To: robotics design
From: engineering manager
Subject: contact-free handling arm, kick-off

Process engineers at watch and electronics makers want to try handling small parts that must not be touched. They need an acoustic levitation gripper on a four-axis desktop arm, for trials on their own benches. We expect to build 20 a year.

**The part**
- Flat parts such as M2 washers, up to 5 mm across and 250 mg, are held in air and carried.
- Parts wait on a thin perforated tongue, 100 mm above the bench. The gripper needs at least 25 mm of clear height round the part, open on three sides, for tongue and camera.
- The part must tilt at least 75° to either side for inspection.
- People sit beside it, so the trap must make no audible tone.

**The arm**
- At least 350 mm from the base's turning axis to the part at tongue height, over at least 160° of turn.
- A quarter turn of the base, start to stop, within 1.5 s.
- The tool mount must take 500 g on top of the gripper, for heavier heads later.
- If power fails, the arm may sink but must not fall. Stopping the arm must not release the part.

**The bench**
- It must stand free for demonstrations with the gripper alone. Trial benches have through holes on a 25 mm grid and can be reached from below with M4 bolts.
- Apart from the reaching arm and loose cables, it stays within a 250 mm square, plugs included.
- One person moves it between benches: 4.5 kg at most.
- Supply is an external 12 V, 60 W adapter.
- Clean, dry rooms, 15 to 30 °C.

**Cost**
Aim for €2,800 in parts and shop time per robot. There is no separate tooling budget. Processes and suppliers are open.

**Design reasoning**

**Holding 250 mg in air**

The trap sets the size of everything behind it, so I start there. "No audible tone" asks for ultrasound. At 40 kHz the wavelength is 343 / 40,000 = 8.6 mm and the nodes lie 4.3 mm apart, so a flat 5 mm part can lie across the axis in one node. Transducers for 25 kHz are usually 16 mm across; 40 kHz ones can be had at 10 mm, so more of them fit round a small volume.

One array above a reflector is the cheap layout. But focused sound comes back from a flat reflector at full strength only close to its surface, where the tongue has to pass. I use two facing arrays. Flat ones would need a separate phase for each distance from the part, so several channels each. If every face lies on a sphere about the part, all the sound arrives in step and each cap needs one channel. The price is that the trap can shift only along the caps' axis.

The faces lie at radius 36.5 mm in rings of 6, 12 and 18. The outer ring is full: its centres are 10.45 mm apart and the cans are 9.9 mm across. A fourth ring at the same spacing would leave only about 11 mm between the caps, and the brief wants 25. Three rings leave 31.5 mm between the rims.

The caps must share one centre: 1 mm of error is 42° of phase. So both bowls and the web that joins them are one piece, sintered in PA12 without supports. The web is 20 x 4.5 mm and is the gripper's weak spot. A push of 19 N at the far rim, 88 mm away, gives about 37 MPa across its screw holes, so the gripper has to be handled by its hub. The domes behind the bowls are printed in PLA and snap on.

**Keeping weight off the arm**

The upper arm is 135 mm and the forearm 147 mm. The trap sits 120.6 mm ahead of the wrist pin. With the rods limiting the elbow to 145°, the part reaches about 385 mm at tongue height.

A motor at the elbow would be simplest. At full reach, though, it moves 0.51 kg out to 128 mm, which costs 0.64 N m of tipping reserve, and I expect only about 0.8 N m in all. So both arm motors sit on the turret, one on each cheek. The elbow motor turns a 35 mm crank, and a rod pulls the forearm's tail. Two more rods and a triangle keep the wrist level without a fifth motor.

With the extra 500 g, and moving masses still estimated:
- Shoulder: 1.03 kg at 135 mm plus the arm's own weight, about 1.6 N m.
- Elbow: 0.79 kg at 147 mm plus the forearm, about 1.3 N m.
- Base: about 0.1 kg m² at 300°/s², 0.5 N m.

One geared stepper covers all three: 0.45 N m x 10 x 0.9 = 4 N m at a stand and about 2.7 N m running. Buying the same motor three times also serves the cost aim.

At its 4 N m peak the crank loads the drive rod with 4 / (0.035 x sin 145°) = 200 N. The rod is 8.5 x 3.04 mm aluminium and would buckle at about 740 N. The same load bears on the elbow gearhead's shaft, about 19 mm ahead of its face, and must still be checked against the maker's limit for its bearings. Link plates, rods, crank and triangle are all laser cut from that same 3.04 mm 6061 sheet, then reamed in jigs. The rod pivots are flanged 5 mm ball bearings on turned stainless studs and pins with E-clips. Turned brass spacers hold each pair of plates apart.

**Turning the part**

The roll axis runs through the caps' common centre, so the gripper is nearly balanced and the motor only has to accelerate it. A mini servo rated at 0.13 N m is enough for that: even with all 0.29 kg ahead of the wrist pin at the domes' 52 mm radius, it would reach 480°/s in 0.05 s. Its two ball bearings carry the gripper. Its holder, cowl and flange are printed PLA. A 30 °C room alone allows that, but PLA softens near 60 °C and creeps under a steady load such as the wing screw's. The heat from servo and caps must be worked out before release; if these parts or the domes get too warm, they have to be PA12. That creeps too, so if the tang works loose, the holder has to be aluminium. The holder's tang is lifted into a 90° vee in the milled tool holder by one wing screw, so a later head can use the same pocket.

**The base axis and its cables**

Bolting the turret to the gearhead's shaft would put 3.2 N m of tilt on the gearhead's bearings. Instead the turret runs on two 45 x 58 mm ball bearings 15 mm apart, about 210 N each, preloaded with 150 N by a wave spring. The gearhead then carries torque only. A pin meets a sector on the retainer at ±93°.

Thirteen cores cross this axis inside the turret. A slip ring would have to fit round the gearhead, and half a turn does not need one. Three flat ribbons roll between the turret sleeve and a fixed guide. Their tightest loop has a radius of 8.9 mm on a 1 mm ribbon, against the 7.5 thicknesses I specify. Cap cables run outside the arm with slack for the turn.

**Standing up and stopping**

Free standing, the controller keeps to 120°/s and 300°/s², which use about 0.45 of the 0.8 N m reserve. Another 500 g at the tool mount adds 0.5 x 9.81 x (0.307 − 0.074) = 1.14 N m. Since motion leaves only about 0.35 N m, ballast for that would be at least 1.1 kg and would break the mass limit. So four threaded M4 clinch standoffs in the floor plate, on 25 x 125 mm, take bolts from under the bench.

Spring brakes on two joints would add cost and weight, so I relied on two relays. They short the motor windings when power goes, and the arm sinks. Arm and sound have separate switches, so the trap stays on when the arm is stopped. A switch straight in the arm's supply would cut the drives in mid-move, and spring brakes fit for the full load would then jolt the light gripper hard. So the arm's switch only signals: the controller slows the arm at 300°/s², which takes 0.4 s from 120°/s, and then cuts the power. If it hangs, a timer on its board does so after 1.2 s, since slowing from the top speed of 320°/s takes 1.07 s. The drive boards lie in the base, with a fan.

**Making twenty**

A mould costs thousands, which over 20 robots is hundreds each. The base shell, shroud and link covers are therefore sintered PA12. The two shroud halves are the same piece, and so are the two cheeks.

The floor with its boards is built first. The shell drops over it, and the slewing unit closes the top. The arm is stacked flat on its far side over upstanding pins, then set on the turret, and the cheeks with their motors close on it from both sides. Shroud, covers and wrist unit follow. For service the link covers pull off by hand.

**Check against the brief**

- 250 mg, 5 mm across: to be tested. I estimate 9 kPa at the focus with 16 V on each cap.
- Clear height 25 mm on three sides: met, 31.5 mm.
- Tilt 75°: met by the joint, 90° each way. Whether the heaviest part stays in sideways is to be tested.
- No audible tone: met by the 40 kHz carrier. Fan and motors can be heard.
- Reach 350 mm, turn 160°: met, about 385 mm and 180°.
- Quarter turn in 1.5 s: met by the arm, which takes 0.8 s to speed up and slow down plus 42° at 120°/s, 1.15 s. Holding the part through it is to be tested.
- 500 g extra: met on motor torque, bolted down. Loose, it tips even at rest once the tool mount is beyond about 270 mm, and sooner when it moves, so heavier heads need the bolts.
- Free standing with the gripper: met on estimate at rest. At the speed limit about 0.35 N m should be left; that is to be tested.
- No fall on power loss: missed in part. I expect the shorted windings to catch the arm from 120°/s up to about 50° of lean with the full load, but not near full reach or from top speed. Before release, shoulder and elbow therefore need spring brakes as well, with two more cores each across the base axis; the model below has neither yet. They must catch the full load from top speed on a bolted robot, and the gripper alone at 120°/s without tipping a loose one.
- Part kept when the arm stops: the sound stays on while the adapter is live, and the controller slows the arm before its power is cut. Whether the part rides out that stop is to be tested.
- 250 mm square: met without the brakes, about 205 x 212 mm with the caps' plugs and the turning motors. That leaves 68 mm behind the rear wall for the supply and USB plugs. The brakes turn with the motors, so each may add at most 22 mm to its motor's length, which cuts those 68 mm to 46. Whether brakes that short are strong enough is still to be checked.
- 4.5 kg: met, 3.65 kg, which leaves 0.85 kg for the brakes.
- 12 V, 60 W: to be tested. The budget is (3.3 + 1.5) A x 12 V = 57.6 W, which leaves little. The brakes' coils come on top, so the motors' current may have to drop.
- Clean, dry rooms, 15 to 30 °C: not shown. Besides the PLA parts, the motor enclosed in the base has to be checked for heat at 30 °C.
- €2,800: not costed; parts and shop time must be priced before release. Mould-free shells, shared sheet, repeated pieces and one stepper type serve it; the two brakes add to the bill.

The ribbons' flexing life is also untested.

design.py (build123d, millimetres) builds the pieces and their assembly, and ends with product, the parts list, where each made piece names the folder of its shop programs. Part 1 of 3:

FILE: design.py
"""Acoustic levitation gripper on a four-axis desktop arm.

The base axis is z and the arm reaches toward -x. Each link has a frame on its own pivot, with y along the pins.
Plates are drawn flat: their x points back, their y up.
"""
import functools
import math

from build123d import *


# ---- Axes, degrees and mm
SHOULDER_HEIGHT, UPPER_LENGTH, FORE_LENGTH = 138, 135, 147
LEAN = 30  # upper arm from upright
DIP = -3  # forearm below level
LEAN_RANGE, DIP_RANGE, SLEW_RANGE, ROLL_RANGE = (0, 85), (-10, 95), (-90, 90), (-90, 90)
SLEW_STOP = 93  # hard stop, just past the base's working range
CRANK_RADIUS = 35  # also the forearm's tail
LEVEL_FRONT = (-30, 27)  # front level rod, from elbow and wrist
LEVEL_REAR = (34, 23.5)  # rear level rod, from shoulder and elbow
TRAP_ABOVE = 3  # the roll axis, over the wrist pin

# ---- Stock plate
THIN, PLATE, TOP_PLATE, CHEEK, DECK = 1.21, 3.04, 4.76, 6.35, 7.94

# ---- Threads and holes
PITCH = {2.5: 0.45, 3: 0.5, 4: 0.7, 5: 0.8}
CLEAR = {2.5: 2.9, 3: 3.4, 4: 4.5}
SINK = 2.24  # ISO 10642 head, times d
LEAD_IN = 0.3
TAPPING_D, TAPPING_PILOT = 2.2, 1.7
DOWEL_D, DOWEL_LENGTH, DOWEL_TIGHT, DOWEL_SLIP = 3, 12, 2.98, 3.02  # ISO 2338 and its two reamed holes
DOWEL_SLOT = 3.6  # the second dowel of each pair stands in a slot this long, which points at the first

# ---- Pivots: flanged ball bearings (bore, outside, flange) with extended inner rings, on pins with DIN 6799 clips
PIN_D, PIN_PLAY, PIN_PRESS, END_PLAY, CLIP_PLAY = 5, 0.02, 0.04, 0.2, 0.2
F685, F688 = (PIN_D, 11, 12.5), (8, 16, 18)
RING_WIDTH, RACE_WIDTH, RING_FLANGE, SEAT_PRESS = 6, 5, 1, 0.01
SMALL_SEAT, SHAFT_SEAT = F685[1] - SEAT_PRESS, F688[1] - SEAT_PRESS
RING_SUNK = RACE_WIDTH / 2 - RING_FLANGE  # middle of a bearing, under the face that its flange lies on
GROOVE_D, GROOVE_WIDTH, CLIP_THICK, PIN_LAND = 4, 0.75, 0.7, 0.9
STUD_HEAD, ELBOW_HEAD, WRIST_HEAD, LEVEL_HEAD = (9, 0.7), (7.5, 2.5), (7, 3), (12, 1.5)  # across, high
SLEEVE_D, SLEEVE_BORE = 10, 5.1
SPACER_D, SPACER_THREAD, SPACER_THREAD_DEPTH = 5, 2.5, 6.5

# ---- Widths, from the arm's middle plane
HOLDER_HALF = 11
FORE_IN = 13.5
FORE_OUT = FORE_IN + PLATE
UPPER_OUT = FORE_OUT + RING_WIDTH / 2 + RING_SUNK
UPPER_IN = UPPER_OUT - PLATE
CHEEK_IN = 23
CHEEK_OUT = CHEEK_IN + CHEEK
TRIANGLE_OUT = RING_WIDTH / 2 + PLATE  # triangle and anchor lie on the -y side of the level rods
DRIVE_ROD_Y = FORE_IN - RING_WIDTH / 2

# ---- Links
FORE_TOP, FORE_SPACERS = 46, ((-31.5, 2), (-101, 2))
FORE_SLOT, FORE_NOTCH = (-111, -18, 20.5, 12), (-88, -15)  # slot: from, to, height, width
UPPER_FRONT, UPPER_BACK, UPPER_SPACERS = -4, 50, ((1, 45), (1, 91))
UPPER_SLOT, UPPER_NOTCH = (30, 100, 25, 20), (30, 95)
NOTCH_DEPTH, NOTCH_TAPER, TAB_PLAY = 4, 1, 0.4
FINGER_WIDTH, FINGER_ROOT, FINGER_TIP, FINGER_RISE, FINGER_GAP, FINGER_BARB = 26, 2.4, 1, 6, 0.6, 1.3  # each cover hooks into its plates' slots
ELBOW_CENTRE, ELBOW_RADIUS, CAP_RADIUS, CAP_THREAD, CAP_SCREWS = (17, UPPER_LENGTH), 33, 28, 2.5, ((23, 155), (29, 124))
ROD_EYE, ROD_WIDTH = 8, 8.5
COVER_WALL, COVER_RAIL, FORE_COVER_TOP, UPPER_COVER_BACK = 2, 1.6, 67, 65
TILT_BOARD, TILT_HOLES, TILT_STANDOFF = (60, 19), ((-17, -4.5), (17, -4.5)), 6
TILT_PLUGS = {"in": (-26.5, 0), "out": (26.5, 0)}
FORE_BOARD, UPPER_BOARD = (-74, 38.5, 180), (45, 62, 90)  # on the near plates: middle, and the way toward the wrist
PCB, BOARD_CORNER = 1.6, 2

# ---- Geared stepper: NEMA 17, 10:1 planetary gearhead
MOTOR_SQUARE, MOTOR_LENGTH, GEARHEAD_D, GEARHEAD_LENGTH = 42.3, 40, 36, 31
PILOT_D, PILOT_LENGTH, GEARHEAD_PCD, SHAFT_D, SHAFT_LENGTH = 22, 2, 28, 8, 24
SHAFT_FLAT, FLAT_LENGTH = 3, 12  # D shaft, 7 over the flat
GEARHEAD_SEAMS, GEARHEAD_SCREWS = (8, 21), 26  # behind its face
HUB_D, HUB_LENGTH, HUB_PCD, HUB_MOUTH, SET_SCREW_D, SET_SCREW_LENGTH = 28, 9, 20, 9.3, 5, 10

# ---- Base
BASE_SIDE, BASE_HEIGHT, BASE_CORNER, BASE_WALL = 158, 56, 14, 2.5
TOP_SIDE, TOP_CORNER, PLATE_PLAY = 146, 8, 0.3
FOOT_D, FOOT_HEIGHT, FOOT_PITCH = 20, 3, 131
FLOOR_TOP, TOP_UNDER = FOOT_HEIGHT + PLATE, BASE_HEIGHT - TOP_PLATE
POST_D, POST_THREAD_DEPTH, POSTS = 7.938, 9, [(x, y) for x in (-19, 19) for y in (-53, 53)]
STANDOFF_D, STANDOFF_LENGTH = 4.2, 8
BENCH_BOLTS, BENCH_NUT_D, BENCH_NUT_LENGTH = (25, 125), 7.1, 5  # M4 self-clinching standoffs, on the 25 mm grid of an optical breadboard
FAN_SIDE, FAN_THICK, FAN_BORE, FAN_HOLES, FAN_X, FAN_Z = 30, 10, 28, 24, 44, 31
CONTROLLER, CONTROLLER_X = (48, 130), 51.5
CONTROLLER_PLUGS = {"base": (-19.5, 47), "shoulder": (-19.5, 25), "elbow": (-19.5, 3), "loom": (19.5, -23), "home": (19.5, -35), "link": (19.5, -45.5), "lamp": (10, -60), "stop": (3.5, -52), "supply": (-7, -58), "fan": (-8, 59.5)}
ARRAY_BOARD, ARRAY_X = (40, 100), -50
ARRAY_PLUGS = {"upper": (-6, 44), "lower": (6, 44), "supply": (-6, -44), "link": (7, -44)}
BOARD_INSET, BOARD_Z = 4, FOOT_HEIGHT + STANDOFF_LENGTH
PANEL_Z, ROCKERS_Y, JACK_Y, USB_Y, SOCKETS_X = 38, (-45, 45), -22, -6, (-52, -32)
LAMP, LAMP_HOLE, LAMP_SINK = (-58, -62), 3.1, 5.5
LOOM_HOLE, HOME_HOLE, GROMMET_HOLE = (48, 0), (-48, -8), 18
HOME_ANGLE, HOME_Z, HOME_SCREW_RADIUS, HOME_SCREW_PITCH = 225, 70, 47, 12
MAGNET_HOLE, MAGNET_DEPTH = 6.1, 3

# ---- Base axis: two 6809 bearings on a column that holds the gearhead
SLEW_BEARING = (45, 58, 7)
JOURNAL, SLIDING_JOURNAL, SLEW_SEAT = SLEW_BEARING[0] + 0.01, SLEW_BEARING[0] - 0.03, SLEW_BEARING[1] - SEAT_PRESS  # k5, f6 and N7
SLEW_LOW, SLEW_HIGH, BASE_MOTOR_FACE = 63, 78, 81.5
WAVE_BORE, WAVE_HEIGHT = 45.3, 1  # wave spring, 2.5 free: 150 N on the upper inner ring, and 115 to 160 N over the stack's tolerance
COLUMN_TOP = SLEW_HIGH + SLEW_BEARING[2] + WAVE_HEIGHT
COLUMN_FLANGE, COLUMN_FLANGE_TOP, COLUMN_PCD, COLUMN_BORE, COLUMN_PILOT, INNER_SHOULDER = 66, 61.5, 56, 36.6, 41, 48.5
PILOT_DEPTH = 3
RETAINER_THICK, SHAFT_HOLE, STOP_RADIUS, STOP_SECTOR = PLATE, 9, 26.5, 28.3
SLEEVE_OUTSIDE, OUTER_SHOULDER, SLEEVE_PCD, DECK_Z = 70, 55, 64, 90
DECK_LENGTH, DECK_CORNER, DECK_ANGLES, CHEEK_SCREW_X = 84, 5, (30, 150, 210, 330), 17
SLEEVE_THREAD_DEPTH, DECK_THREAD_DEPTH, CHEEK_THREAD_DEPTH = 9.5, 7.5, 7
CHEEK_DOWEL_X, DOWEL_DEPTH = 23, 7
CHEEK_RELIEF = 0.5  # between a cheek's lower edge and the sleeve
ANCHOR_FROM, ANCHOR_TO, ANCHOR_FOOT, ANCHOR_BEND = 16, 42, 12.5, 3.2
ANCHOR_SCREWS, ANCHOR_DOWELS = ((25.5, 6.5), (32.5, 6.5)), ((19.5, 6.5), (38.5, 6.5))

# ---- Cable way of the base axis: three ribbon cables stand on edge, one inside another, in loops that roll between the guide's wall and the sleeve
LEAD_D, LEAD_GRIP = 3, 0.2
RIBBON_THICK, RIBBON_PITCH, RIBBON_CORES = 1, 1.27, (4, 4, 5)  # 26 AWG at 0.05 inch; shoulder, elbow and loom, from the outer loop inward
GUIDE_INSIDE, GUIDE_OUTSIDE, GUIDE_WALL, GUIDE_FLOOR, GUIDE_TOP, GUIDE_SPAN = 33.5, 59.4, 1.6, 62.5, 73, (25, 170)
GUIDE_SCREW_RADIUS, GUIDE_SCREW_ANGLES, TIE_POST_ANGLE = 47, (60, 155), 40
LOOP_ANGLES, CLAMP_ANGLE, CLAMP_WIDTH, CLAMP_FACE, CLAMP_SCREW_Z, CLAMP_BOTTOM, CLAMP_TOP = (120, 116, 112), 35, 10, 39.6, 75.5, 63.3, 80
LEAD_LEVELS = [SLEW_LOW + LEAD_D * (k + 0.5) for k in range(3)]
RIBBON_STACK, RIBBON_TOP = len(RIBBON_CORES) * RIBBON_THICK, SLEW_LOW + max(RIBBON_CORES) * RIBBON_PITCH

# ---- Shroud
SHROUD_FOOT, SHROUD_TOP, SHROUD_WALL, SHROUD_SCREW_X = 57, 171, 2.5, 13
CHEEK_TOP = SHROUD_TOP - SHROUD_WALL
SHROUD_SECTIONS = ((SHROUD_FOOT, 70, 47, 70, 12), (SHROUD_TOP, 39, 43, 110, 10))  # z, half length, half width, front radius, corner
LOBE_Y, LOBE_RADIUS, LOBE_TOP = 17, 53, 81
ARM_SLOT_HALF, ARM_SLOT_BOTTOM, WINDOW = 22.2, 111, (48, 45)

# ---- Tool holder, from the wrist pin
HOLDER_FRONT, HOLDER_BOTTOM, HOLDER_EAR, FORK_FLOOR = -38, -11.5, 8, 17.5
TANG_WIDTH, TANG_BELOW, TANG_ABOVE, TANG_CORNER, TANG_LENGTH, TANG_PLAY, TANG_DEPTH = 18, 6, 6.5, 3, 16, 0.5, 17  # the pocket, about the roll axis
PAD_D, PAD_BORE, PAD_THICK, PAD_DRAW = 9, 3.2, 0.8, 0.2  # ISO 7093 washer under the tang, a little ahead of the screw
WING_SCREW_LENGTH, WING_POINT, WING_TURN = 12, 1, 50

# ---- Wrist unit: z runs forward from the tool holder's face, y is up
SERVO_HOLDER_LENGTH, SERVO_HOLDER_TOP, SERVO_HOLDER_BOTTOM, LEAD_Z = 24, 13.8, -26.6, 11.5
SERVO_WIDTH, SERVO_TOP, SERVO_BOTTOM, SERVO_HOLES = 13, 8, -21, (11, -24)  # mini servo, 29 x 13 x 30
SERVO_BACK, SERVO_TAB, SERVO_CAP, SERVO_PLAY, TAB_PROUD = 1.8, 22, 27.8, 0.2, 0.3
LEAD_WINDOW, LEAD_ROOT, LEAD_GROOVE = (5, 10, 9), 1.5, 3.8  # window: wide, long, middle
HORN_D, HORN_PCD, HORN_PILOT, HORN_BACK, HORN_FACE, HORN_TOP, SPLINE_END = 20, 15, 7, 31, 33.5, 35.5, 33.3
COWL_D, COWL_BORE, COWL_FLOOR, COWL_FRONT, COWL_CHANNEL, SKIRT_PLAY = 33.5, 30, 29, 34, 8, 0.5
COWL_FOOT_CHAMFER, SERVO_PILOT_END = 1.5, 14.5
SERVO_SCREWS = ((-8.6, 9, COWL_FLOOR), (8.6, 9, COWL_FLOOR), (0, SERVO_HOLES[1], COWL_FLOOR - 1))
FLANGE_D, FLANGE_BACK, FLANGE_FACE, HORN_SCREW_SUNK = 36.5, 34.5, 37.5, 0.5
WEB_SCREWS, PEG_Y, PEG_D, INSERT_D = (10, 20), 7, 3, 4

# ---- Gripper, about the trap
CAP_D, DOME_RADIUS, DOME_WALL, HALF_GAP, RIM_THICK, RIM_ROUND = 90, 52, 1.6, 15.75, 4, 2.5
TAB_WIDTH, WEB_WIDTH, WEB_THICK, WEB_BACK, WEB_LINE = 70, 20, 4.5, 45.1, 0.4
BOWL_INSIDE, BOWL_BACK, SPIGOT_HEIGHT, SPIGOT_PLAY = 39.5, 45.5, 3, 0.25
DOME_BARB, DOME_BARB_HEIGHT, DOME_BARB_RAMP, DOME_BARB_ANGLES = 0.3, 1.4, 25, (60, 180, 300)
FOCUS, RINGS = 36.5, ((6, 18.5), (12, 37), (18, 55.5))  # count, angle from the pole
TRANSDUCER_D, TRANSDUCER_HEIGHT, SOCKET_D, GLUE_BED = 9.9, 7, 10.2, 0.1
LEG_D, LEG_PITCH, LEG_LENGTH, LEG_HOLE, LEG_FUNNEL = 0.7, 5, 5, 1.2, 0.7  # legs as trimmed
BUS_WIRE, BUS_STAND = 0.5, 46.7  # bare 24 AWG wire
CABLE_D, CABLE_EXIT = 3, (52, -10)  # angle from the pole, and about it
TIE_WIDTH = 2.5
BEAD_D, BEAD_SAG = 3, 2.2  # the node a quarter wave under the centre

LOW = (Align.CENTER, Align.CENTER, Align.MIN)
HIGH = (Align.CENTER, Align.CENTER, Align.MAX)


# ================================================================ Helpers
def polar(radius, angle):
    return radius * math.cos(math.radians(angle)), radius * math.sin(math.radians(angle))


def grid(length, width):
    return [(x * length / 2, y * width / 2) for x in (-1, 1) for y in (-1, 1)]


def square_on(pcd):
    return [polar(pcd / 2, 45 + 90 * k) for k in range(4)]


def board_holes(size):
    return grid(size[0] - 2 * BOARD_INSET, size[1] - 2 * BOARD_INSET)


def belt(*wheels):
    """The face inside a belt laid anticlockwise round wheels (x, y, radius); a negative radius presses in from outside."""
    runs = []
    for (x0, y0, r0), (x1, y1, r1) in zip(wheels, wheels[1:] + wheels[:1]):
        heading = math.atan2(y1 - y0, x1 - x0) + math.asin((r0 - r1) / math.hypot(x1 - x0, y1 - y0))
        way, out = Vector(math.cos(heading), math.sin(heading)), Vector(math.sin(heading), -math.cos(heading))
        runs.append((Vector(x0, y0) + out * r0, Vector(x1, y1) + out * r1, way))
    edges = []
    for (start, end, way), following in zip(runs, runs[1:] + runs[:1]):
        edges += [Edge.make_line(start, end), Edge.make_tangent_arc(end, way, following[0])]
    return Face(Wire(edges))


def turned(*points):
    """The half section through (radius, z) points, to be revolved about z."""
    return Face(Wire.make_polygon([(r, 0, z) for r, z in points]))


def drilled_depth(d, depth):
    return depth + 2 * PITCH[d]


def tapped_hole(d, depth):
    """A blind tapped hole down from z = 0: thread, tap drill and its point."""
    core, bottom = (d - PITCH[d]) / 2, drilled_depth(d, depth)
    section = turned((0, 0), (d / 2, 0), (d / 2, -depth), (core, -depth), (core, -bottom), (0, -bottom - 0.6 * core))
    return Solid.revolve(section, 360, Axis.Z)


def blind_dowel_hole():
    """Down from z = 0, with its lead-in and the drill's point."""
    r = DOWEL_TIGHT / 2
    return Solid.revolve(turned((0, 0), (r + LEAD_IN, 0), (r, -LEAD_IN), (r, -DOWEL_DEPTH), (0, -DOWEL_DEPTH - 0.6 * r)), 360, Axis.Z)


def sunk_hole(d):
    CounterSinkHole(CLEAR[d] / 2, SINK * d / 2, counter_sink_angle=90)


def seat(d):
    CounterSinkHole(d / 2, d / 2 + LEAD_IN, counter_sink_angle=90)


def face_of(thickness, upper):
    """Where holes start on the upper or the lower face of a plate."""
    return lambda x, y: Location((x, y, thickness)) if upper else Location((x, y, 0), (180, 0, 0))


def notch(start, end, edge, play=0.0):
    """A tapered notch from start to end along x, under the edge at that y."""
    a, b, floor = start + play, end - play, edge - NOTCH_DEPTH + play
    return [(a, edge), (a + NOTCH_TAPER, floor), (b - NOTCH_TAPER, floor), (b, edge)]


# ================================================================ Base
def make_floor_plate():
    """Four standoffs beside the posts take M4 bolts from under the bench. They hang clear of it, and seat on it when the bolts are tight."""
    side = BASE_SIDE - 2 * (BASE_WALL + PLATE_PLAY)
    with BuildPart() as plate:
        with BuildSketch():
            RectangleRounded(side, side, BASE_CORNER - BASE_WALL)
            with Locations(*standoff_places()):
                Circle(STANDOFF_D / 2, mode=Mode.SUBTRACT)
            with Locations(*grid(*BENCH_BOLTS)):
                Circle(BENCH_NUT_D / 2, mode=Mode.SUBTRACT)
            with Locations((0, -36), (0, 36)), GridLocations(0, 7, 1, 3):  # air for the motor
                SlotOverall(36, 3.5, mode=Mode.SUBTRACT)
        extrude(amount=PLATE)
        with Locations(*[face_of(PLATE, False)(*p) for p in POSTS]):
            sunk_hole(4)
    return plate.part


def standoff_places():
    return [(x0 + x, y) for x0, size in ((CONTROLLER_X, CONTROLLER), (ARRAY_X, ARRAY_BOARD)) for x, y in board_holes(size)]


def home_screws():
    return [(Rot(0, 0, HOME_ANGLE) * Pos(HOME_SCREW_RADIUS, side * HOME_SCREW_PITCH / 2)).position for side in (-1, 1)]


def guide_screws():
    return [polar(GUIDE_SCREW_RADIUS, angle) for angle in GUIDE_SCREW_ANGLES]


def make_top_plate():
    with BuildPart() as plate:
        with BuildSketch():
            RectangleRounded(TOP_SIDE, TOP_SIDE, TOP_CORNER)
            Circle(COLUMN_PILOT / 2 + 0.1, mode=Mode.SUBTRACT)
            with PolarLocations(COLUMN_PCD / 2, 4):
                Circle(CLEAR[4] / 2, mode=Mode.SUBTRACT)
            with Locations(LOOM_HOLE, HOME_HOLE):
                Circle(GROMMET_HOLE / 2, mode=Mode.SUBTRACT)
            with Locations(*home_screws(), *guide_screws()):
                Circle(3 / 2, mode=Mode.SUBTRACT)
        extrude(amount=TOP_PLATE)
        with Locations(*[face_of(TOP_PLATE, True)(*p) for p in POSTS]):
            sunk_hole(4)
        with Locations((*LAMP, TOP_PLATE)):
            CounterSinkHole(LAMP_HOLE / 2, LAMP_SINK / 2, counter_sink_angle=90)  # 3 mm LED
    return plate.part


def make_base_shell():
    """Clamped between the floor plate, under its corner blocks, and the top plate, on its ledge."""
    inside, half = BASE_SIDE - 2 * BASE_WALL, BASE_SIDE / 2
    with BuildPart() as shell:
        with BuildSketch(Plane.XY.offset(FOOT_HEIGHT)):
            RectangleRounded(BASE_SIDE, BASE_SIDE, BASE_CORNER)
        extrude(amount=BASE_HEIGHT - FOOT_HEIGHT)
        fillet(shell.edges().group_by(Axis.Z)[-1], 4)
        with BuildSketch(Plane.XY.offset(FOOT_HEIGHT)):
            RectangleRounded(inside, inside, BASE_CORNER - BASE_WALL)
        extrude(amount=PLATE, mode=Mode.SUBTRACT)
        with BuildSketch(Plane.XY.offset(FLOOR_TOP)):
            RectangleRounded(inside, inside, BASE_CORNER + 4)
        extrude(amount=4, mode=Mode.SUBTRACT)
        with BuildSketch(Plane.XY.offset(FLOOR_TOP + 4)):
            RectangleRounded(inside, inside, BASE_CORNER - BASE_WALL)
        extrude(amount=TOP_UNDER - BASE_WALL - FLOOR_TOP - 4, mode=Mode.SUBTRACT)
        with BuildSketch(Plane.XY.offset(TOP_UNDER)):
            RectangleRounded(TOP_SIDE + 2 * PLATE_PLAY, TOP_SIDE + 2 * PLATE_PLAY, TOP_CORNER + PLATE_PLAY)
        extrude(amount=TOP_PLATE, mode=Mode.SUBTRACT)
        with BuildSketch(Plane.XY.offset(TOP_UNDER)):
            RectangleRounded(TOP_SIDE - 7, TOP_SIDE - 7, TOP_CORNER)
        extrude(amount=-BASE_WALL, mode=Mode.SUBTRACT)
        with BuildSketch(Plane.YZ.offset(half)):  # rear panel
            with Locations(*[(y, PANEL_Z) for y in ROCKERS_Y]):
                Rectangle(19.2, 12.9)  # 21 x 15 rocker switch
            with Locations((JACK_Y, PANEL_Z)):
                Circle(8.2 / 2)
            with Locations((USB_Y, BOARD_Z + PCB + 5.5)):
                RectangleRounded(13.5, 12.5, 1)  # USB type B
            with Locations((-40, 21), (30, 21)), GridLocations(5, 0, 6, 1):
                SlotOverall(12, 2, rotation=90)
        extrude(amount=-BASE_WALL, mode=Mode.SUBTRACT)
        with BuildSketch(Plane.XZ.offset(-half)):  # sockets of the two caps
            with Locations(*[(x, PANEL_Z) for x in SOCKETS_X]):
                Circle(8.2 / 2)
            for rise in range(-12, 13, 4):  # the fan's inlet
                with Locations((FAN_X, FAN_Z + rise)):
                    SlotOverall(2 * on_sphere(FAN_BORE / 2, rise)[0] - 2, 2.6)
        extrude(amount=BASE_WALL, mode=Mode.SUBTRACT)
        with Locations(*[across(FAN_X + x, half, FAN_Z + z, 1) for x, z in grid(FAN_HOLES, FAN_HOLES)]):
            CounterSinkHole(CLEAR[3] / 2, SINK * 3 / 2, depth=BASE_WALL, counter_sink_angle=90)
    return shell.part


def tapped_post(d, length, thread, depth):
    with BuildPart() as post:
        Cylinder(d / 2, length, align=LOW)
        chamfer(post.edges().filter_by(GeomType.CIRCLE), LEAD_IN)
        with Locations(Pos(0, 0, length), Rot(180, 0, 0)):
            add(tapped_hole(thread, depth), mode=Mode.SUBTRACT)
    return post.part


def make_post():
    return tapped_post(POST_D, TOP_UNDER - FLOOR_TOP, 4, POST_THREAD_DEPTH)


def make_column():
    """Stands on z = 0. The gearhead hangs inside it, from its lid. The lower bearing is tight on it; the upper one slides under its wave spring."""
    top, face, flange, shoulder = (z - BASE_HEIGHT for z in (COLUMN_TOP, BASE_MOTOR_FACE, COLUMN_FLANGE_TOP, SLEW_LOW))
    journal, sliding, pilot, bore, lid_bore = JOURNAL / 2, SLIDING_JOURNAL / 2, COLUMN_PILOT / 2, COLUMN_BORE / 2, PILOT_D / 2
    step = shoulder + SLEW_BEARING[2]
    with BuildPart() as column:
        revolve(turned((bore + LEAD_IN, -PILOT_DEPTH), (pilot - LEAD_IN, -PILOT_DEPTH), (pilot, LEAD_IN - PILOT_DEPTH), (pilot, 0), (COLUMN_FLANGE / 2, 0), (COLUMN_FLANGE / 2, flange),
                       (INNER_SHOULDER / 2, flange), (INNER_SHOULDER / 2, shoulder), (journal, shoulder), (journal, step), (sliding, step + 1), (sliding, top - 0.5), (sliding - 0.5, top),
                       (lid_bore, top), (lid_bore, face + LEAD_IN), (lid_bore + LEAD_IN, face), (bore, face), (bore, LEAD_IN - PILOT_DEPTH)), Axis.Z)
        with PolarLocations(COLUMN_PCD / 2, 4):
            Cylinder(4 / 2, flange, align=LOW, mode=Mode.SUBTRACT)
        with Locations(*[(x, y, face) for x, y in square_on(GEARHEAD_PCD)]):
            Cylinder(CLEAR[3] / 2, top - face, align=LOW, mode=Mode.SUBTRACT)
    return column.part


def make_retainer():
    """Presses on the wave spring. The two ends of its wide sector stop the deck's pin, with 150 N at the drive's peak."""
    half = 180 - SLEW_STOP - math.degrees(math.asin(DOWEL_D / 2 / STOP_RADIUS))
    with BuildPart() as retainer:
        with BuildSketch():
            with BuildLine():
                Polyline(polar(STOP_SECTOR, half), (0, 0), polar(STOP_SECTOR, -half))
                CenterArc((0, 0), STOP_SECTOR, -half, 2 * half)
            make_face()
            Circle(INNER_SHOULDER / 2)
        extrude(amount=RETAINER_THICK)
        Hole(SHAFT_HOLE / 2)
        with Locations(*[(x, y, RETAINER_THICK) for x, y in square_on(GEARHEAD_PCD)]):
            sunk_hole(3)
    return retainer.part


TIE_POST = Rot(0, 0, TIE_POST_ANGLE) * Pos(GUIDE_OUTSIDE - GUIDE_WALL - RIBBON_STACK, 0, GUIDE_FLOOR)


def make_cable_guide():
    """Floor and standing outer wall for the rolling loops, so that they never touch the turning shroud. The ribbons are tied to its post.
    The floor reaches in under the sleeve, and leaves no gap that a ribbon could drop into."""
    wall, under = GUIDE_OUTSIDE - GUIDE_WALL, GUIDE_FLOOR - GUIDE_WALL
    section = turned((GUIDE_INSIDE, BASE_HEIGHT), (GUIDE_INSIDE + GUIDE_WALL, BASE_HEIGHT), (GUIDE_INSIDE + GUIDE_WALL, under), (wall, under), (wall, BASE_HEIGHT),
                     (GUIDE_OUTSIDE, BASE_HEIGHT), (GUIDE_OUTSIDE, GUIDE_TOP), (wall, GUIDE_TOP), (wall, GUIDE_FLOOR), (GUIDE_INSIDE, GUIDE_FLOOR))
    with BuildPart() as guide:
        revolve(section.rotate(Axis.Z, GUIDE_SPAN[0]), Axis.Z, GUIDE_SPAN[1] - GUIDE_SPAN[0])
        with Locations(*[(x, y, BASE_HEIGHT) for x, y in guide_screws()]):
            Cylinder(5, GUIDE_FLOOR - BASE_HEIGHT, align=LOW)
        with Locations(*[(x, y, GUIDE_FLOOR) for x, y in guide_screws()]):
            sunk_hole(3)
        with Locations(TIE_POST):
            Box(2.5, 10, RIBBON_TOP - GUIDE_FLOOR, align=(Align.MAX, Align.CENTER, Align.MIN))
        with Locations(TIE_POST * Pos(RIBBON_STACK + GUIDE_WALL + 1, 0, -GUIDE_WALL)):  # way for the tie, under the post and up through the wall
            Box(12, TIE_WIDTH + 1, GUIDE_WALL + 1, align=(Align.MAX, Align.CENTER, Align.MIN), mode=Mode.SUBTRACT)
            Box(GUIDE_WALL + 1.5, TIE_WIDTH + 1, GUIDE_TOP, align=(Align.MAX, Align.CENTER, Align.MIN), mode=Mode.SUBTRACT)
    return guide.part


def bare_board(size, holes, d):
    with BuildPart() as board:
        with BuildSketch():
            RectangleRounded(*size, BOARD_CORNER)
            with Locations(*holes):
                Circle(d / 2, mode=Mode.SUBTRACT)
        extrude(amount=PCB)
    return board.part


def make_controller_board():
    return bare_board(CONTROLLER, board_holes(CONTROLLER), 3.2)


def make_array_board():
    return bare_board(ARRAY_BOARD, board_holes(ARRAY_BOARD), 3.2)


def make_tilt_board():
    return bare_board(TILT_BOARD, TILT_HOLES, 3.2)


# ================================================================ Turret
MAGNET_AT = Rot(0, 0, HOME_ANGLE - SLEW_RANGE[0]) * Pos(SLEEVE_OUTSIDE / 2, 0, HOME_Z - SLEW_LOW) * Rot(0, 90, 0)
CLAMP_HOLE = Rot(0, 0, CLAMP_ANGLE) * Pos(SLEEVE_OUTSIDE / 2, 0, CLAMP_SCREW_Z - SLEW_LOW) * Rot(0, 90, 0)


def make_turret_sleeve():
    """Carries the outer rings of both slewing bearings, against one shoulder."""
    length, low, high = DECK_Z - SLEW_LOW, SLEW_BEARING[2], SLEW_HIGH - SLEW_LOW
    outside, bore, shoulder = SLEEVE_OUTSIDE / 2, SLEW_SEAT / 2, OUTER_SHOULDER / 2
    with BuildPart() as sleeve:
        revolve(turned((bore + 0.5, 0), (outside, 0), (outside, length), (bore + 0.5, length), (bore, length - 0.5), (bore, high),
                       (shoulder, high), (shoulder, low), (bore, low), (bore, 0.5)), Axis.Z)
        with Locations(*[(*polar(SLEEVE_PCD / 2, a), length) for a in DECK_ANGLES]):
            add(tapped_hole(3, SLEEVE_THREAD_DEPTH), mode=Mode.SUBTRACT)
        with Locations(MAGNET_AT):
            Cylinder(MAGNET_HOLE / 2, MAGNET_DEPTH, align=HIGH, mode=Mode.SUBTRACT)
        with Locations(CLAMP_HOLE):
            Cylinder(3 / 2, outside - shoulder + 1, align=HIGH, mode=Mode.SUBTRACT)
    return sleeve.part


def make_lead_clamp():
    """About the base axis. Squeezes the three ribbons, face to face, against the sleeve, at the loops' turning end, and passes over the guide's floor."""
    with BuildPart() as clamp:
        with Locations((CLAMP_FACE, 0, CLAMP_BOTTOM)):
            Box(CLAMP_WIDTH, CLAMP_WIDTH, CLAMP_TOP - CLAMP_BOTTOM, align=(Align.MAX, Align.CENTER, Align.MIN))
        Cylinder(SLEEVE_OUTSIDE / 2, CLAMP_TOP, align=LOW, mode=Mode.SUBTRACT)
        Cylinder(SLEEVE_OUTSIDE / 2 + RIBBON_STACK - LEAD_GRIP, RIBBON_TOP + LEAD_GRIP, align=LOW, mode=Mode.SUBTRACT)
        with Locations(Pos(CLAMP_FACE, 0, CLAMP_SCREW_Z) * Rot(0, 90, 0)):
            Hole(CLEAR[3] / 2)
    return clamp.part


def make_deck():
    with BuildPart() as deck:
        with BuildSketch():
            RectangleRounded(DECK_LENGTH, 2 * CHEEK_IN, DECK_CORNER)
            Circle(SHAFT_HOLE / 2, mode=Mode.SUBTRACT)
            with Locations(*[polar(SLEEVE_PCD / 2, a) for a in DECK_ANGLES]):
                Circle(CLEAR[3] / 2, mode=Mode.SUBTRACT)
            with Locations(*ANCHOR_SCREWS):
                Circle(3 / 2, mode=Mode.SUBTRACT)
        extrude(amount=DECK)
        with Locations(*[(x, y, DECK) for x, y in (*ANCHOR_DOWELS, (-STOP_RADIUS, 0))]):
            seat(DOWEL_TIGHT)
        with Locations(*[across(x, y, DECK / 2, y) for x, y in grid(2 * CHEEK_DOWEL_X, 2 * CHEEK_IN)]):
            add(blind_dowel_hole(), mode=Mode.SUBTRACT)
        with Locations(*[face_of(DECK, False)(*p) for p in square_on(HUB_PCD)]):
            sunk_hole(3)
        with Locations(*[across(x, y, DECK / 2, y) for x, y in grid(2 * CHEEK_SCREW_X, 2 * CHEEK_IN)]):
            add(tapped_hole(4, DECK_THREAD_DEPTH), mode=Mode.SUBTRACT)
    return deck.part


def make_cheek():
    """About the motor's axis; z = 0 is the face toward the arm. Two dowels, in a hole and a slot, set it on the deck and take the motor's torque."""
    bottom, top = DECK_Z - SHOULDER_HEIGHT, CHEEK_TOP - SHOULDER_HEIGHT
    with BuildPart() as cheek:
        extrude(belt((-25, bottom + CHEEK_RELIEF + 3, 3), (25, bottom + CHEEK_RELIEF + 3, 3), (19, top - 4, 4), (-19, top - 4, 4)), CHEEK)
        with Locations((0, 0, CHEEK)):
            seat(PILOT_D)
        with Locations(*[face_of(CHEEK, False)(*p) for p in square_on(GEARHEAD_PCD)]):
            sunk_hole(3)
        with Locations(*[(side * CHEEK_SCREW_X, bottom + DECK / 2) for side in (-1, 1)]):
            Hole(CLEAR[4] / 2)
        with Locations(face_of(CHEEK, False)(-CHEEK_DOWEL_X, bottom + DECK / 2)):
            seat(DOWEL_SLIP)
        with BuildSketch(), Locations((CHEEK_DOWEL_X, bottom + DECK / 2)):
            SlotOverall(DOWEL_SLOT, DOWEL_SLIP)
        extrude(amount=CHEEK, mode=Mode.SUBTRACT)
        chamfer(cheek.edges(Select.LAST).group_by(Axis.Z)[0], LEAD_IN)
        with Locations(*[across(side * SHROUD_SCREW_X, top, CHEEK / 2, 1) for side in (-1, 1)]):
            add(tapped_hole(2.5, CHEEK_THREAD_DEPTH), mode=Mode.SUBTRACT)
    return cheek.part


def d_bore():
    with BuildSketch(mode=Mode.PRIVATE) as bore:
        Circle(SHAFT_D / 2)
        with Locations((-SHAFT_FLAT, 0)):
            Rectangle(SHAFT_D, SHAFT_D, align=(Align.MAX, Align.CENTER), mode=Mode.SUBTRACT)
    return bore.sketch


def make_drive_hub():
    """Takes the torque in a D bore. The set screw, opposite, presses flat on flat with 3 kN, which holds 8 N m without play.
    At the shoulder the end of the shaft's flat stops in the mouth, and so sets the arm sideways."""
    with BuildPart() as hub:
        Cylinder(HUB_D / 2, HUB_LENGTH, align=LOW)
        chamfer(hub.edges().filter_by(GeomType.CIRCLE), LEAD_IN)
        extrude(d_bore(), HUB_LENGTH, mode=Mode.SUBTRACT)
        Cone(HUB_MOUTH / 2, 0, HUB_MOUTH / 2, align=LOW, mode=Mode.SUBTRACT)
        with Locations(*square_on(HUB_PCD)):
            Hole(3 / 2)
        with Locations(Pos(0, 0, HUB_LENGTH / 2) * Rot(0, 90, 0)):
            Cylinder(SET_SCREW_D / 2, HUB_D, align=LOW, mode=Mode.SUBTRACT)
    return hub.part


ANCHOR_HEIGHT = SHOULDER_HEIGHT + LEVEL_REAR[1] - DECK_Z - DECK
ANCHOR_EYE = 7


def anchor_upright(root):
    """The anchor's upright, tapering from its full width at root to the stud's eye."""
    x, height = LEVEL_REAR[0], ANCHOR_HEIGHT
    with BuildSketch(mode=Mode.PRIVATE) as upright:
        add(belt((ANCHOR_FROM + 5, 22, 5), (ANCHOR_TO - 5, 22, 5), (x, height, ANCHOR_EYE)))
        with Locations((ANCHOR_FROM, root)):
            Rectangle(ANCHOR_TO - ANCHOR_FROM, 22 - root, align=Align.MIN)
    return upright.sketch


def make_anchor():
    """Holds the rear level rod's lower end. Stands on z = 0, on two dowels, in a hole and a slot."""
    outer = ANCHOR_BEND + PLATE
    with BuildPart() as anchor:
        with BuildSketch(Plane.YZ.offset(ANCHOR_FROM)) as section:
            Polygon((-TRIANGLE_OUT, 0), (ANCHOR_FOOT, 0), (ANCHOR_FOOT, PLATE), (PLATE - TRIANGLE_OUT, PLATE), (PLATE - TRIANGLE_OUT, 10), (-TRIANGLE_OUT, 10), align=None)
            fillet(section.vertices().sort_by_distance((-TRIANGLE_OUT, 0, 0))[0], outer)
            fillet(section.vertices().sort_by_distance((PLATE - TRIANGLE_OUT, PLATE, 0))[0], ANCHOR_BEND)
        extrude(amount=ANCHOR_TO - ANCHOR_FROM)
        extrude(Plane.XZ.offset(TRIANGLE_OUT - PLATE) * anchor_upright(10), PLATE, dir=(0, -1, 0))
        with Locations(*[(x, y, PLATE) for x, y in ANCHOR_SCREWS]):
            Hole(CLEAR[3] / 2)
        with Locations(face_of(PLATE, False)(*ANCHOR_DOWELS[0])):
            seat(DOWEL_SLIP)
        with BuildSketch(), Locations(ANCHOR_DOWELS[1]):
            SlotOverall(DOWEL_SLOT, DOWEL_SLIP)
        extrude(amount=PLATE, mode=Mode.SUBTRACT)
        chamfer(anchor.edges(Select.LAST).group_by(Axis.Z)[0], LEAD_IN)
        with Locations(across(LEVEL_REAR[0], -TRIANGLE_OUT, ANCHOR_HEIGHT, -1)):
            seat(PIN_D)
    return anchor.part


def shroud_body(wall):
    """The tower with the side lobe of its +y half; with a wall, the room inside it."""
    (z0, *foot), (z1, *top) = SHROUD_SECTIONS
    with BuildPart(mode=Mode.PRIVATE) as body:
        for z in (z0 - wall, z1 - wall):
            length, width, front, corner = (a + (b - a) * (z - z0) / (z1 - z0) - wall for a, b in zip(foot, top))
            with BuildSketch(Plane.XY.offset(z)) as section:
                Rectangle(3 * length, 2 * width)
                for side in (-1, 1):
                    with Locations(Location((side * (front - length), 0), 90)):
                        Circle(front, mode=Mode.INTERSECT)
                fillet([v for v in section.vertices() if abs(abs(v.Y) - width) < 1e-6], corner)
        loft(ruled=True)
        fillet(body.edges().group_by(Axis.Z)[-1], 5 - wall)
        with BuildPart(Pos(0, LOBE_Y, z0 - wall), mode=Mode.PRIVATE) as lobe:
            Cone(LOBE_RADIUS - wall, LOBE_RADIUS - wall - 1, LOBE_TOP - z0, align=LOW)
            fillet(lobe.edges().group_by(Axis.Z)[-1], 8 - wall)
        add(lobe.part)
    return body.part


def make_shroud_half():
    """The +y half. Turned half round it is the other one; its window passes over the motor."""
    with BuildPart() as half:
        add(shroud_body(0))
        add(shroud_body(SHROUD_WALL), mode=Mode.SUBTRACT)
        split(bisect_by=Plane.XZ.offset(-0.15), keep=Keep.BOTTOM)
        with BuildSketch(Plane.YZ):
            with Locations((0, ARM_SLOT_BOTTOM)):
                RectangleRounded(2 * ARM_SLOT_HALF, 80, 4, align=(Align.CENTER, Align.MIN))
        extrude(amount=BASE_SIDE / 2, both=True, mode=Mode.SUBTRACT)
        with BuildSketch(Plane.XZ.offset(-CHEEK_OUT)):
            with Locations((0, SHOULDER_HEIGHT)):
                RectangleRounded(*WINDOW, 5)
            with Locations((0, SHOULDER_HEIGHT - WINDOW[1] / 2)):
                RectangleRounded(18, 14, 2)  # the motor's socket and lead
        extrude(amount=-25, mode=Mode.SUBTRACT)
        with BuildSketch(Plane.XY.offset(CHEEK_TOP)):  # rib that lies against the cheek
            with Locations((0, CHEEK_OUT + 0.2)):
                Rectangle(44, 2, align=(Align.CENTER, Align.MIN))
        extrude(amount=-6)
        with Locations(*[(side * SHROUD_SCREW_X, CHEEK_IN + CHEEK / 2, SHROUD_TOP) for side in (-1, 1)]):
            CounterSinkHole(CLEAR[2.5] / 2, SINK * 2.5 / 2, depth=SHROUD_WALL, counter_sink_angle=90)
    return half.part


# ================================================================ Upper arm and forearm
def tilt_standoffs(board):
    """Where a tilt board's standoffs stand in its plate; the board's wider side lies toward the cover."""
    x, y, turn = board
    return [tuple((Location((x, y), turn) * Pos(along, -aside)).position)[:2] for along, aside in TILT_HOLES]


def upper_plate(near):
    """The near plate is screwed to the shoulder's hub and carries the tilt board; the far one runs on the elbow motor's shaft."""
    outside = face_of(PLATE, near)
    start, end, x, width = UPPER_SLOT
    with BuildPart() as plate:
        extrude(belt((0, 0, 18), (UPPER_BACK - 8, 12, 8), (*ELBOW_CENTRE, ELBOW_RADIUS), (UPPER_FRONT - 8, 101, -8), (UPPER_FRONT - 10, 28, -10)), PLATE)
        with BuildSketch():
            with Locations((x, (start + end) / 2)):
                SlotOverall(end - start, width, rotation=90)
            Polygon(*[(b, a) for a, b in notch(*UPPER_NOTCH, UPPER_BACK)][::-1], align=None)
            with Locations(*CAP_SCREWS):
                Circle(CAP_THREAD / 2)
        extrude(amount=PLATE, mode=Mode.SUBTRACT)
        with Locations(outside(0, UPPER_LENGTH)):
            seat(SMALL_SEAT)
        with Locations(*[outside(*p) for p in UPPER_SPACERS]):
            sunk_hole(SPACER_THREAD)
        if near:
            Hole(SHAFT_HOLE / 2)
            with Locations(*tilt_standoffs(UPPER_BOARD)):
                Hole(STANDOFF_D / 2)
            with Locations(*[outside(*p) for p in square_on(HUB_PCD)]):
                sunk_hole(3)
        else:
            with Locations(outside(0, 0)):
                seat(SHAFT_SEAT)
    return plate.part


def make_upper_plate_near():
    return upper_plate(True)


def make_upper_plate_far():
    return upper_plate(False)


def make_elbow_cap():
    with BuildPart() as cap:
        with BuildSketch():
            with Locations(ELBOW_CENTRE):
                Circle(CAP_RADIUS)
            with Locations((0, UPPER_LENGTH)):
                Circle(F685[2] / 2 + 0.5, mode=Mode.SUBTRACT)
            with Locations(*CAP_SCREWS):
                Circle(CLEAR[CAP_THREAD] / 2, mode=Mode.SUBTRACT)
        extrude(amount=THIN)
    return cap.part


def fore_plate(near):
    """The near plate carries the tilt board, the far plate's tail the drive rod's stud."""
    outside = face_of(PLATE, near)
    start, end, height, width = FORE_SLOT
    tip = -FORE_LENGTH
    with BuildPart() as plate:
        extrude(belt((tip + 0.5, 3.5, 13), (tip + 6, 6, 15.5), (tip + 26, -10.5, -8), (-16, -10.5, -8), (0, 0, 9), (CRANK_RADIUS, 0, 9),
                     (22, 26, 10), (8, FORE_TOP - 8, 8), (tip + 11.5, FORE_TOP - 1, 1)), PLATE)
        with BuildSketch():
            add(belt((end - width / 2, height, width / 2), (start + 3.5, height + width / 2 - 3.5, 3.5), (start + 8, height - width / 2 + 4, 4)))  # slanted at its front end
            Polygon(*notch(*FORE_NOTCH, FORE_TOP), align=None)
        extrude(amount=PLATE, mode=Mode.SUBTRACT)
        with Locations(outside(0, 0), outside(tip, 0)):
            seat(PIN_D)
        with Locations(*[outside(*p) for p in FORE_SPACERS]):
            sunk_hole(SPACER_THREAD)
        if near:
            with Locations(*tilt_standoffs(FORE_BOARD)):
                Hole(STANDOFF_D / 2)
        else:
            with Locations(outside(CRANK_RADIUS, 0)):
                seat(PIN_D)
    return plate.part


def make_fore_plate_near():
    return fore_plate(True)


def make_fore_plate_far():
    return fore_plate(False)


def rod(length):
    neck = ROD_WIDTH / 2 + 10
    with BuildPart() as link:
        extrude(belt((0, 0, ROD_EYE), (14, -neck, -10), (length - 14, -neck, -10), (length, 0, ROD_EYE), (length - 14, neck, -10), (14, neck, -10)), PLATE)
        with Locations((0, 0, PLATE), (length, 0, PLATE)):
            seat(SMALL_SEAT)
    return link.part


def make_short_rod():
    """Drive rod and rear level rod."""
    return rod(UPPER_LENGTH)


def make_long_rod():
    """Front level rod."""
    return rod(FORE_LENGTH)


def make_triangle():
    with BuildPart() as triangle:
        extrude(belt((0, 0, 10), (*LEVEL_REAR, 7), (*LEVEL_FRONT, 7)), PLATE)
        with Locations((0, 0, PLATE)):
            seat(SMALL_SEAT)
        with Locations((*LEVEL_REAR, PLATE), (*LEVEL_FRONT, PLATE)):
            seat(PIN_D)
    return triangle.part


def make_crank():
    outside = face_of(PLATE, False)
    with BuildPart() as crank:
        extrude(belt((0, 0, HUB_D / 2 + 1), (CRANK_RADIUS, 0, 7)), PLATE)
        Hole(SHAFT_D / 2 + 0.1)
        with Locations(*[outside(*p) for p in square_on(HUB_PCD)]):
            sunk_hole(3)
        with Locations(outside(CRANK_RADIUS, 0)):
            seat(PIN_D)
    return crank.part


def cover_section(half, edge, top, wall):
    """A cover's section from the plates' edge to above its roof, with leaning sides; with a wall, the room inside it."""
    with BuildSketch(mode=Mode.PRIVATE) as section:
        Polygon((wall - half, edge - wall), (half - wall, edge - wall), (half - wall, edge), (half - wall - 2, top + 10), (wall + 2 - half, top + 10), (wall - half, edge), align=None)
    return section.sketch


def cover_body(outline, half, edge, top, wall):
    """The side outline, drawn across the link and leant in toward the roof."""
    with BuildPart(mode=Mode.PRIVATE) as body:
        extrude(Plane.XZ * belt(*[(x, z, r - wall) for x, z, r in outline]), half, both=True)
        extrude(Plane.YZ * cover_section(half, edge, top, wall), 200, both=True, mode=Mode.INTERSECT)
        fillet([e for e in body.edges() if abs(e.center().Y) > 5 and e.center().Z > edge + 0.01], 3.5 - wall)
    return body.part

def link_cover(outline, inner, edge, top, span, catch, finger_x):
    """A hood along x on the edges of two plates. On each side a tab lies in the plate's notch, and a tapered finger, between the tilt board's standoffs,
    hooks under the slot's edge, at the height catch. The barbs slope both ways: 20 to 30 N presses a hood on, or pulls it off, at 0.6 % strain."""
    outer, rail, root, crest = inner + PLATE, edge - NOTCH_DEPTH - 1, edge + FINGER_RISE, catch - FINGER_BARB
    with BuildPart() as cover:
        add(cover_body(outline, outer, edge, top, 0))
        add(cover_body(outline, outer, edge, top, COVER_WALL), mode=Mode.SUBTRACT)
        with BuildPart(mode=Mode.PRIVATE) as tab:
            with BuildSketch(Plane.XZ.offset(inner)):
                Polygon(*notch(*span, edge, TAB_PLAY), align=None)
            extrude(amount=PLATE)
            with Locations((span[0] - 8, -inner, rail)):
                Box(span[1] - span[0] + 16, COVER_RAIL, NOTCH_DEPTH + 3, align=Align.MIN)
            with Locations((span[0] - 8, -inner - PLATE / 2, edge)):
                Box(span[1] - span[0] + 16, PLATE / 2, 2, align=Align.MIN)
            with Locations((finger_x, -inner - FINGER_GAP, rail)):  # the finger hangs free
                Box(FINGER_WIDTH + 2 * FINGER_GAP, PLATE, root - rail, align=(Align.CENTER, Align.MIN, Align.MIN), mode=Mode.SUBTRACT)
            with BuildSketch(Plane.YZ.offset(finger_x)), Locations((-inner, 0)):
                Polygon((-PLATE / 2, root + 5), (-PLATE / 2, root), (0, root), (0, catch), (-FINGER_BARB, crest), (-FINGER_BARB, crest - 0.3),
                        (0.2, crest - 2.3), (FINGER_TIP, crest - 2.3), (FINGER_ROOT, root), (FINGER_ROOT, root + 1), align=None)
            extrude(amount=FINGER_WIDTH / 2, both=True)
        add([tab.part, tab.part.mirror(Plane.XZ)])
    return cover.part


def make_fore_cover():
    top, edge = FORE_COVER_TOP, FORE_TOP
    outline = ((-132, edge - 6, 6), (-60, edge - 20, 6), (20, edge - 6, 6), (6, top - 8, 8), (-88, top - 14, 14), (-117, edge - 1, 12))
    with BuildPart() as cover:
        add(link_cover(outline, FORE_IN, edge, top, FORE_NOTCH, FORE_SLOT[2] + FORE_SLOT[3] / 2, FORE_BOARD[0]))
        with Locations((-125, 0, edge)):  # the nose is open for the level rod and the servo's lead
            Box(30, 24, 20, align=(Align.MAX, Align.CENTER, Align.CENTER), mode=Mode.SUBTRACT)
        with Locations((2, 0, top)):  # the loom's way in, wide enough for its plug
            Cylinder(4.5, 10, mode=Mode.SUBTRACT)
    return cover.part


def make_upper_cover():
    """Drawn along x from the shoulder, roof up."""
    top, edge = UPPER_COVER_BACK, UPPER_BACK
    outline = ((6, edge - 6, 6), (70, edge - 20, 6), (130, edge - 6, 6), (122, top - 8, 8), (14, top - 8, 8))
    with BuildPart() as cover:
        add(link_cover(outline, UPPER_IN, edge, top, UPPER_NOTCH, UPPER_SLOT[2] + UPPER_SLOT[3] / 2, UPPER_BOARD[1]))
        with BuildSketch(Plane.YZ.offset(UPPER_LENGTH)):  # the loom's way out
            with Locations((10, edge)):
                SlotOverall(20, 7, rotation=90)
        extrude(amount=-20, mode=Mode.SUBTRACT)
        with Locations((0, 0, edge), (UPPER_LENGTH, 0, edge)):  # room for the level rod's eyes
            Box(20, 8, 3, mode=Mode.SUBTRACT)
    return cover.part


def make_upper_spacer():
    return tapped_post(SPACER_D, 2 * UPPER_IN, SPACER_THREAD, SPACER_THREAD_DEPTH)


def make_fore_spacer():
    return tapped_post(SPACER_D, 2 * FORE_IN, SPACER_THREAD, SPACER_THREAD_DEPTH)


TRIANGLE_RING = RING_SUNK - TRIANGLE_OUT  # y of the triangle's bearing
SHORT_SLEEVE = round(FORE_IN + TRIANGLE_RING - RING_WIDTH / 2, 1) - END_PLAY
LONG_SLEEVE = round(FORE_IN - TRIANGLE_RING - RING_WIDTH / 2, 1)


def elbow_sleeve(length):
    with BuildPart() as sleeve:
        Cylinder(SLEEVE_D / 2, length, align=LOW)
        Hole(SLEEVE_BORE / 2)
        chamfer(sleeve.edges().filter_by(GeomType.CIRCLE), LEAD_IN)
    return sleeve.part


def make_short_sleeve():
    return elbow_sleeve(SHORT_SLEEVE)


def make_long_sleeve():
    return elbow_sleeve(LONG_SLEEVE)


def pin_end(grip):
    """(radius, z) along a pin from its clip's groove to its tip."""
    r, groove = (PIN_D - PIN_PLAY) / 2, grip + CLIP_PLAY
    tip = groove + GROOVE_WIDTH + PIN_LAND
    return [(r, groove), (GROOVE_D / 2, groove), (GROOVE_D / 2, groove + GROOVE_WIDTH), (r, groove + GROOVE_WIDTH), (r, tip - LEAD_IN), (r - LEAD_IN, tip), (0, tip)]


def headed_pin(head_d, head_height, grip):
    """The head's underside is z = 0."""
    with BuildPart() as pin:
        revolve(turned((0, -head_height), (head_d / 2 - LEAD_IN, -head_height), (head_d / 2, LEAD_IN - head_height), (head_d / 2, 0), ((PIN_D - PIN_PLAY) / 2, 0), *pin_end(grip)), Axis.Z)
    return pin.part


ELBOW_GRIP, WRIST_GRIP, LEVEL_GRIP, STUD_GRIP = 2 * (FORE_OUT + RING_WIDTH), 2 * FORE_OUT, 2 * HOLDER_HALF, PLATE + RING_WIDTH


def make_elbow_pin():
    return headed_pin(*ELBOW_HEAD, ELBOW_GRIP)


def make_wrist_pin():
    return headed_pin(*WRIST_HEAD, WRIST_GRIP)


def make_level_pin():
    return headed_pin(*LEVEL_HEAD, LEVEL_GRIP)


STUD_PRESS = (PIN_D + PIN_PRESS) / 2
STUD_PROFILE = [(STUD_HEAD[0] / 2, -STUD_HEAD[1]), (STUD_HEAD[0] / 2, 0), (STUD_PRESS, 0), (STUD_PRESS, PLATE - 0.1), ((PIN_D - PIN_PLAY) / 2, PLATE), *pin_end(STUD_GRIP)]


def make_stud():
    """Pressed into a plate until its flat head, whose underside is z = 0, holds it square.
    The drive rod's studs swing on a smaller radius than the rear level rod's, so their tips never meet; a tip passes the other's clip 1.8 away."""
    with BuildPart() as stud:
        revolve(turned((0, -STUD_HEAD[1]), *STUD_PROFILE), Axis.Z)
    return stud.part


# ================================================================ Wrist
HOLDER_OUTLINE = ((HOLDER_FRONT + 0.5, HOLDER_BOTTOM + 0.5, 0.5), (0, HOLDER_BOTTOM + 0.5, 0.5), (4.1, HOLDER_BOTTOM + 0.5, -3.5), (0, 0, HOLDER_EAR), (*LEVEL_FRONT, HOLDER_EAR))
FORK_WIDTH = RING_WIDTH + END_PLAY


def tang_section(play):
    """About the roll axis: the pocket, whose roof is a 90 degree vee; with play, the tang, which touches only the vee's two flanks."""
    r = TANG_CORNER
    side, floor, roof = TANG_WIDTH / 2 - r - play, r - TANG_BELOW + play, TANG_ABOVE - r - play
    ridge = side + play - roof
    return belt((side, floor, r), (side, play, r), (ridge, roof, r), (-ridge, roof, r), (-side, play, r), (-side, floor, r))


def make_tool_holder():
    """About the wrist pin. The level rod lies in its fork; the wing screw lifts the wrist unit's tang into the vee of its pocket."""
    with BuildPart() as holder:
        extrude(Plane.XZ * belt(*HOLDER_OUTLINE), HOLDER_HALF, both=True)
        with Locations((0, 0, FORK_FLOOR)):
            Box(100, FORK_WIDTH, 30, align=LOW, mode=Mode.SUBTRACT)
        for side in (-1, 1):
            with Locations(across(0, side * HOLDER_HALF, 0, side)):
                seat(SMALL_SEAT)
            with Locations(across(LEVEL_FRONT[0], side * HOLDER_HALF, LEVEL_FRONT[1], side)):
                seat(PIN_D)
        extrude(Plane.YZ.offset(HOLDER_FRONT) * Pos(0, TRAP_ABOVE) * tang_section(0), TANG_DEPTH, dir=(1, 0, 0), mode=Mode.SUBTRACT)
        with Locations((LEVEL_FRONT[0], 0, HOLDER_BOTTOM)):
            Cylinder(4 / 2, TRAP_ABOVE - HOLDER_BOTTOM, align=LOW, mode=Mode.SUBTRACT)
    return holder.part


def servo_outline(play, ends=0.0):
    """The servo's section; with ends, that of its mounting tabs."""
    with BuildSketch(mode=Mode.PRIVATE) as section:
        with Locations((0, (SERVO_TOP + SERVO_BOTTOM) / 2)):
            RectangleRounded(SERVO_WIDTH + 2 * play, SERVO_TOP - SERVO_BOTTOM + 2 * (play + ends), 1)
    return section.sketch


PAD = Pos(0, TANG_PLAY - TANG_BELOW, HOLDER_FRONT - LEVEL_FRONT[0] + PAD_DRAW) * Rot(-90, 0, 0)


def make_servo_holder():
    """The tang is wider than the servo's pocket, so that it stands on the side walls. The servo's tabs stand proud of the front face.
    The wing screw's point seats in the bore of a steel pad, which catches the tang and draws it home; 400 N gives 7 MPa under the pad and 4 on the flanks."""
    wide, long, middle = LEAD_WINDOW
    with BuildPart() as holder:
        with BuildSketch():
            with Locations((0, SERVO_HOLDER_BOTTOM)):
                RectangleRounded(2 * HOLDER_HALF, SERVO_HOLDER_TOP - SERVO_HOLDER_BOTTOM, 0.8, align=(Align.CENTER, Align.MIN))
        extrude(amount=SERVO_HOLDER_LENGTH - TAB_PROUD)
        extrude(tang_section(TANG_PLAY), TANG_LENGTH, dir=(0, 0, -1))
        chamfer(holder.edges().group_by(Axis.Z)[0], 1)
        with Locations(PAD):
            Cylinder(PAD_D / 2 + 0.1, PAD_THICK, align=LOW, mode=Mode.SUBTRACT)
            Cylinder(PAD_BORE / 2, PAD_THICK + 1, align=LOW, mode=Mode.SUBTRACT)
        extrude(Pos(0, 0, SERVO_BACK - SERVO_PLAY) * servo_outline(SERVO_PLAY), SERVO_HOLDER_LENGTH, mode=Mode.SUBTRACT)
        extrude(Pos(0, 0, SERVO_TAB) * servo_outline(SERVO_PLAY, 8), SERVO_HOLDER_LENGTH, mode=Mode.SUBTRACT)
        with Locations(*[(x, y, SERVO_PILOT_END) for x, y, _ in SERVO_SCREWS]):
            Cylinder(TAPPING_PILOT / 2, SERVO_HOLDER_LENGTH, align=LOW, mode=Mode.SUBTRACT)
        with Locations((0, SERVO_TOP, middle - long / 2)):  # window for the servo's lead, and a groove under the roof in which the lead slides in
            Box(wide, SERVO_HOLDER_TOP, long, align=(Align.CENTER, Align.MIN, Align.MIN), mode=Mode.SUBTRACT)
            Box(wide, LEAD_GROOVE, SERVO_HOLDER_LENGTH, align=(Align.CENTER, Align.MIN, Align.MIN), mode=Mode.SUBTRACT)
    return holder.part


def make_cowl():
    """Clamps the servo's tabs and covers its gear head."""
    with BuildPart() as cowl:
        with BuildSketch(Plane.XY.offset(SERVO_HOLDER_LENGTH)):
            with Locations((0, SERVO_HOLDER_BOTTOM)):
                RectangleRounded(2 * HOLDER_HALF, -SERVO_HOLDER_BOTTOM, 0.8, align=(Align.CENTER, Align.MIN))
        extrude(amount=COWL_FLOOR - SERVO_HOLDER_LENGTH)
        with BuildSketch(Plane.YZ):
            with Locations((SERVO_HOLDER_BOTTOM, COWL_FLOOR)):
                RegularPolygon(COWL_FOOT_CHAMFER, 4)
        extrude(amount=HOLDER_HALF, both=True, mode=Mode.SUBTRACT)
        with Locations((0, 0, SERVO_HOLDER_LENGTH)):
            Cylinder(COWL_D / 2, COWL_FRONT - SERVO_HOLDER_LENGTH, align=LOW)
        with Locations((0, 0, COWL_FLOOR)):
            Cylinder(COWL_BORE / 2, COWL_FRONT - COWL_FLOOR, align=LOW, mode=Mode.SUBTRACT)
        chamfer(cowl.edges().group_by(Axis.Z)[-1].sort_by(SortBy.RADIUS)[0], LEAD_IN)
        extrude(Pos(0, 0, SERVO_HOLDER_LENGTH) * servo_outline(SERVO_PLAY), SERVO_CAP + SERVO_PLAY - SERVO_HOLDER_LENGTH, mode=Mode.SUBTRACT)
        Hole(10.4 / 2)
        with Locations(*[(x, y) for x, y, _ in SERVO_SCREWS]):
            Hole(2.4 / 2)
        with BuildSketch(Plane.XY.offset(SERVO_HOLDER_LENGTH)):  # channel along the top
            with Locations((0, SERVO_HOLDER_TOP)):
                Rectangle(COWL_CHANNEL, COWL_D, align=(Align.CENTER, Align.MIN))
        extrude(amount=COWL_FRONT, mode=Mode.SUBTRACT)
        with BuildSketch(Plane.XY.offset(SERVO_SCREWS[-1][2])):  # the lower screw's head is sunk
            with Locations((0, SERVO_HOLES[1] - 2)):
                SlotCenterToCenter(4, 4.8, rotation=90)
        extrude(amount=COWL_FLOOR, mode=Mode.SUBTRACT)
    return cowl.part
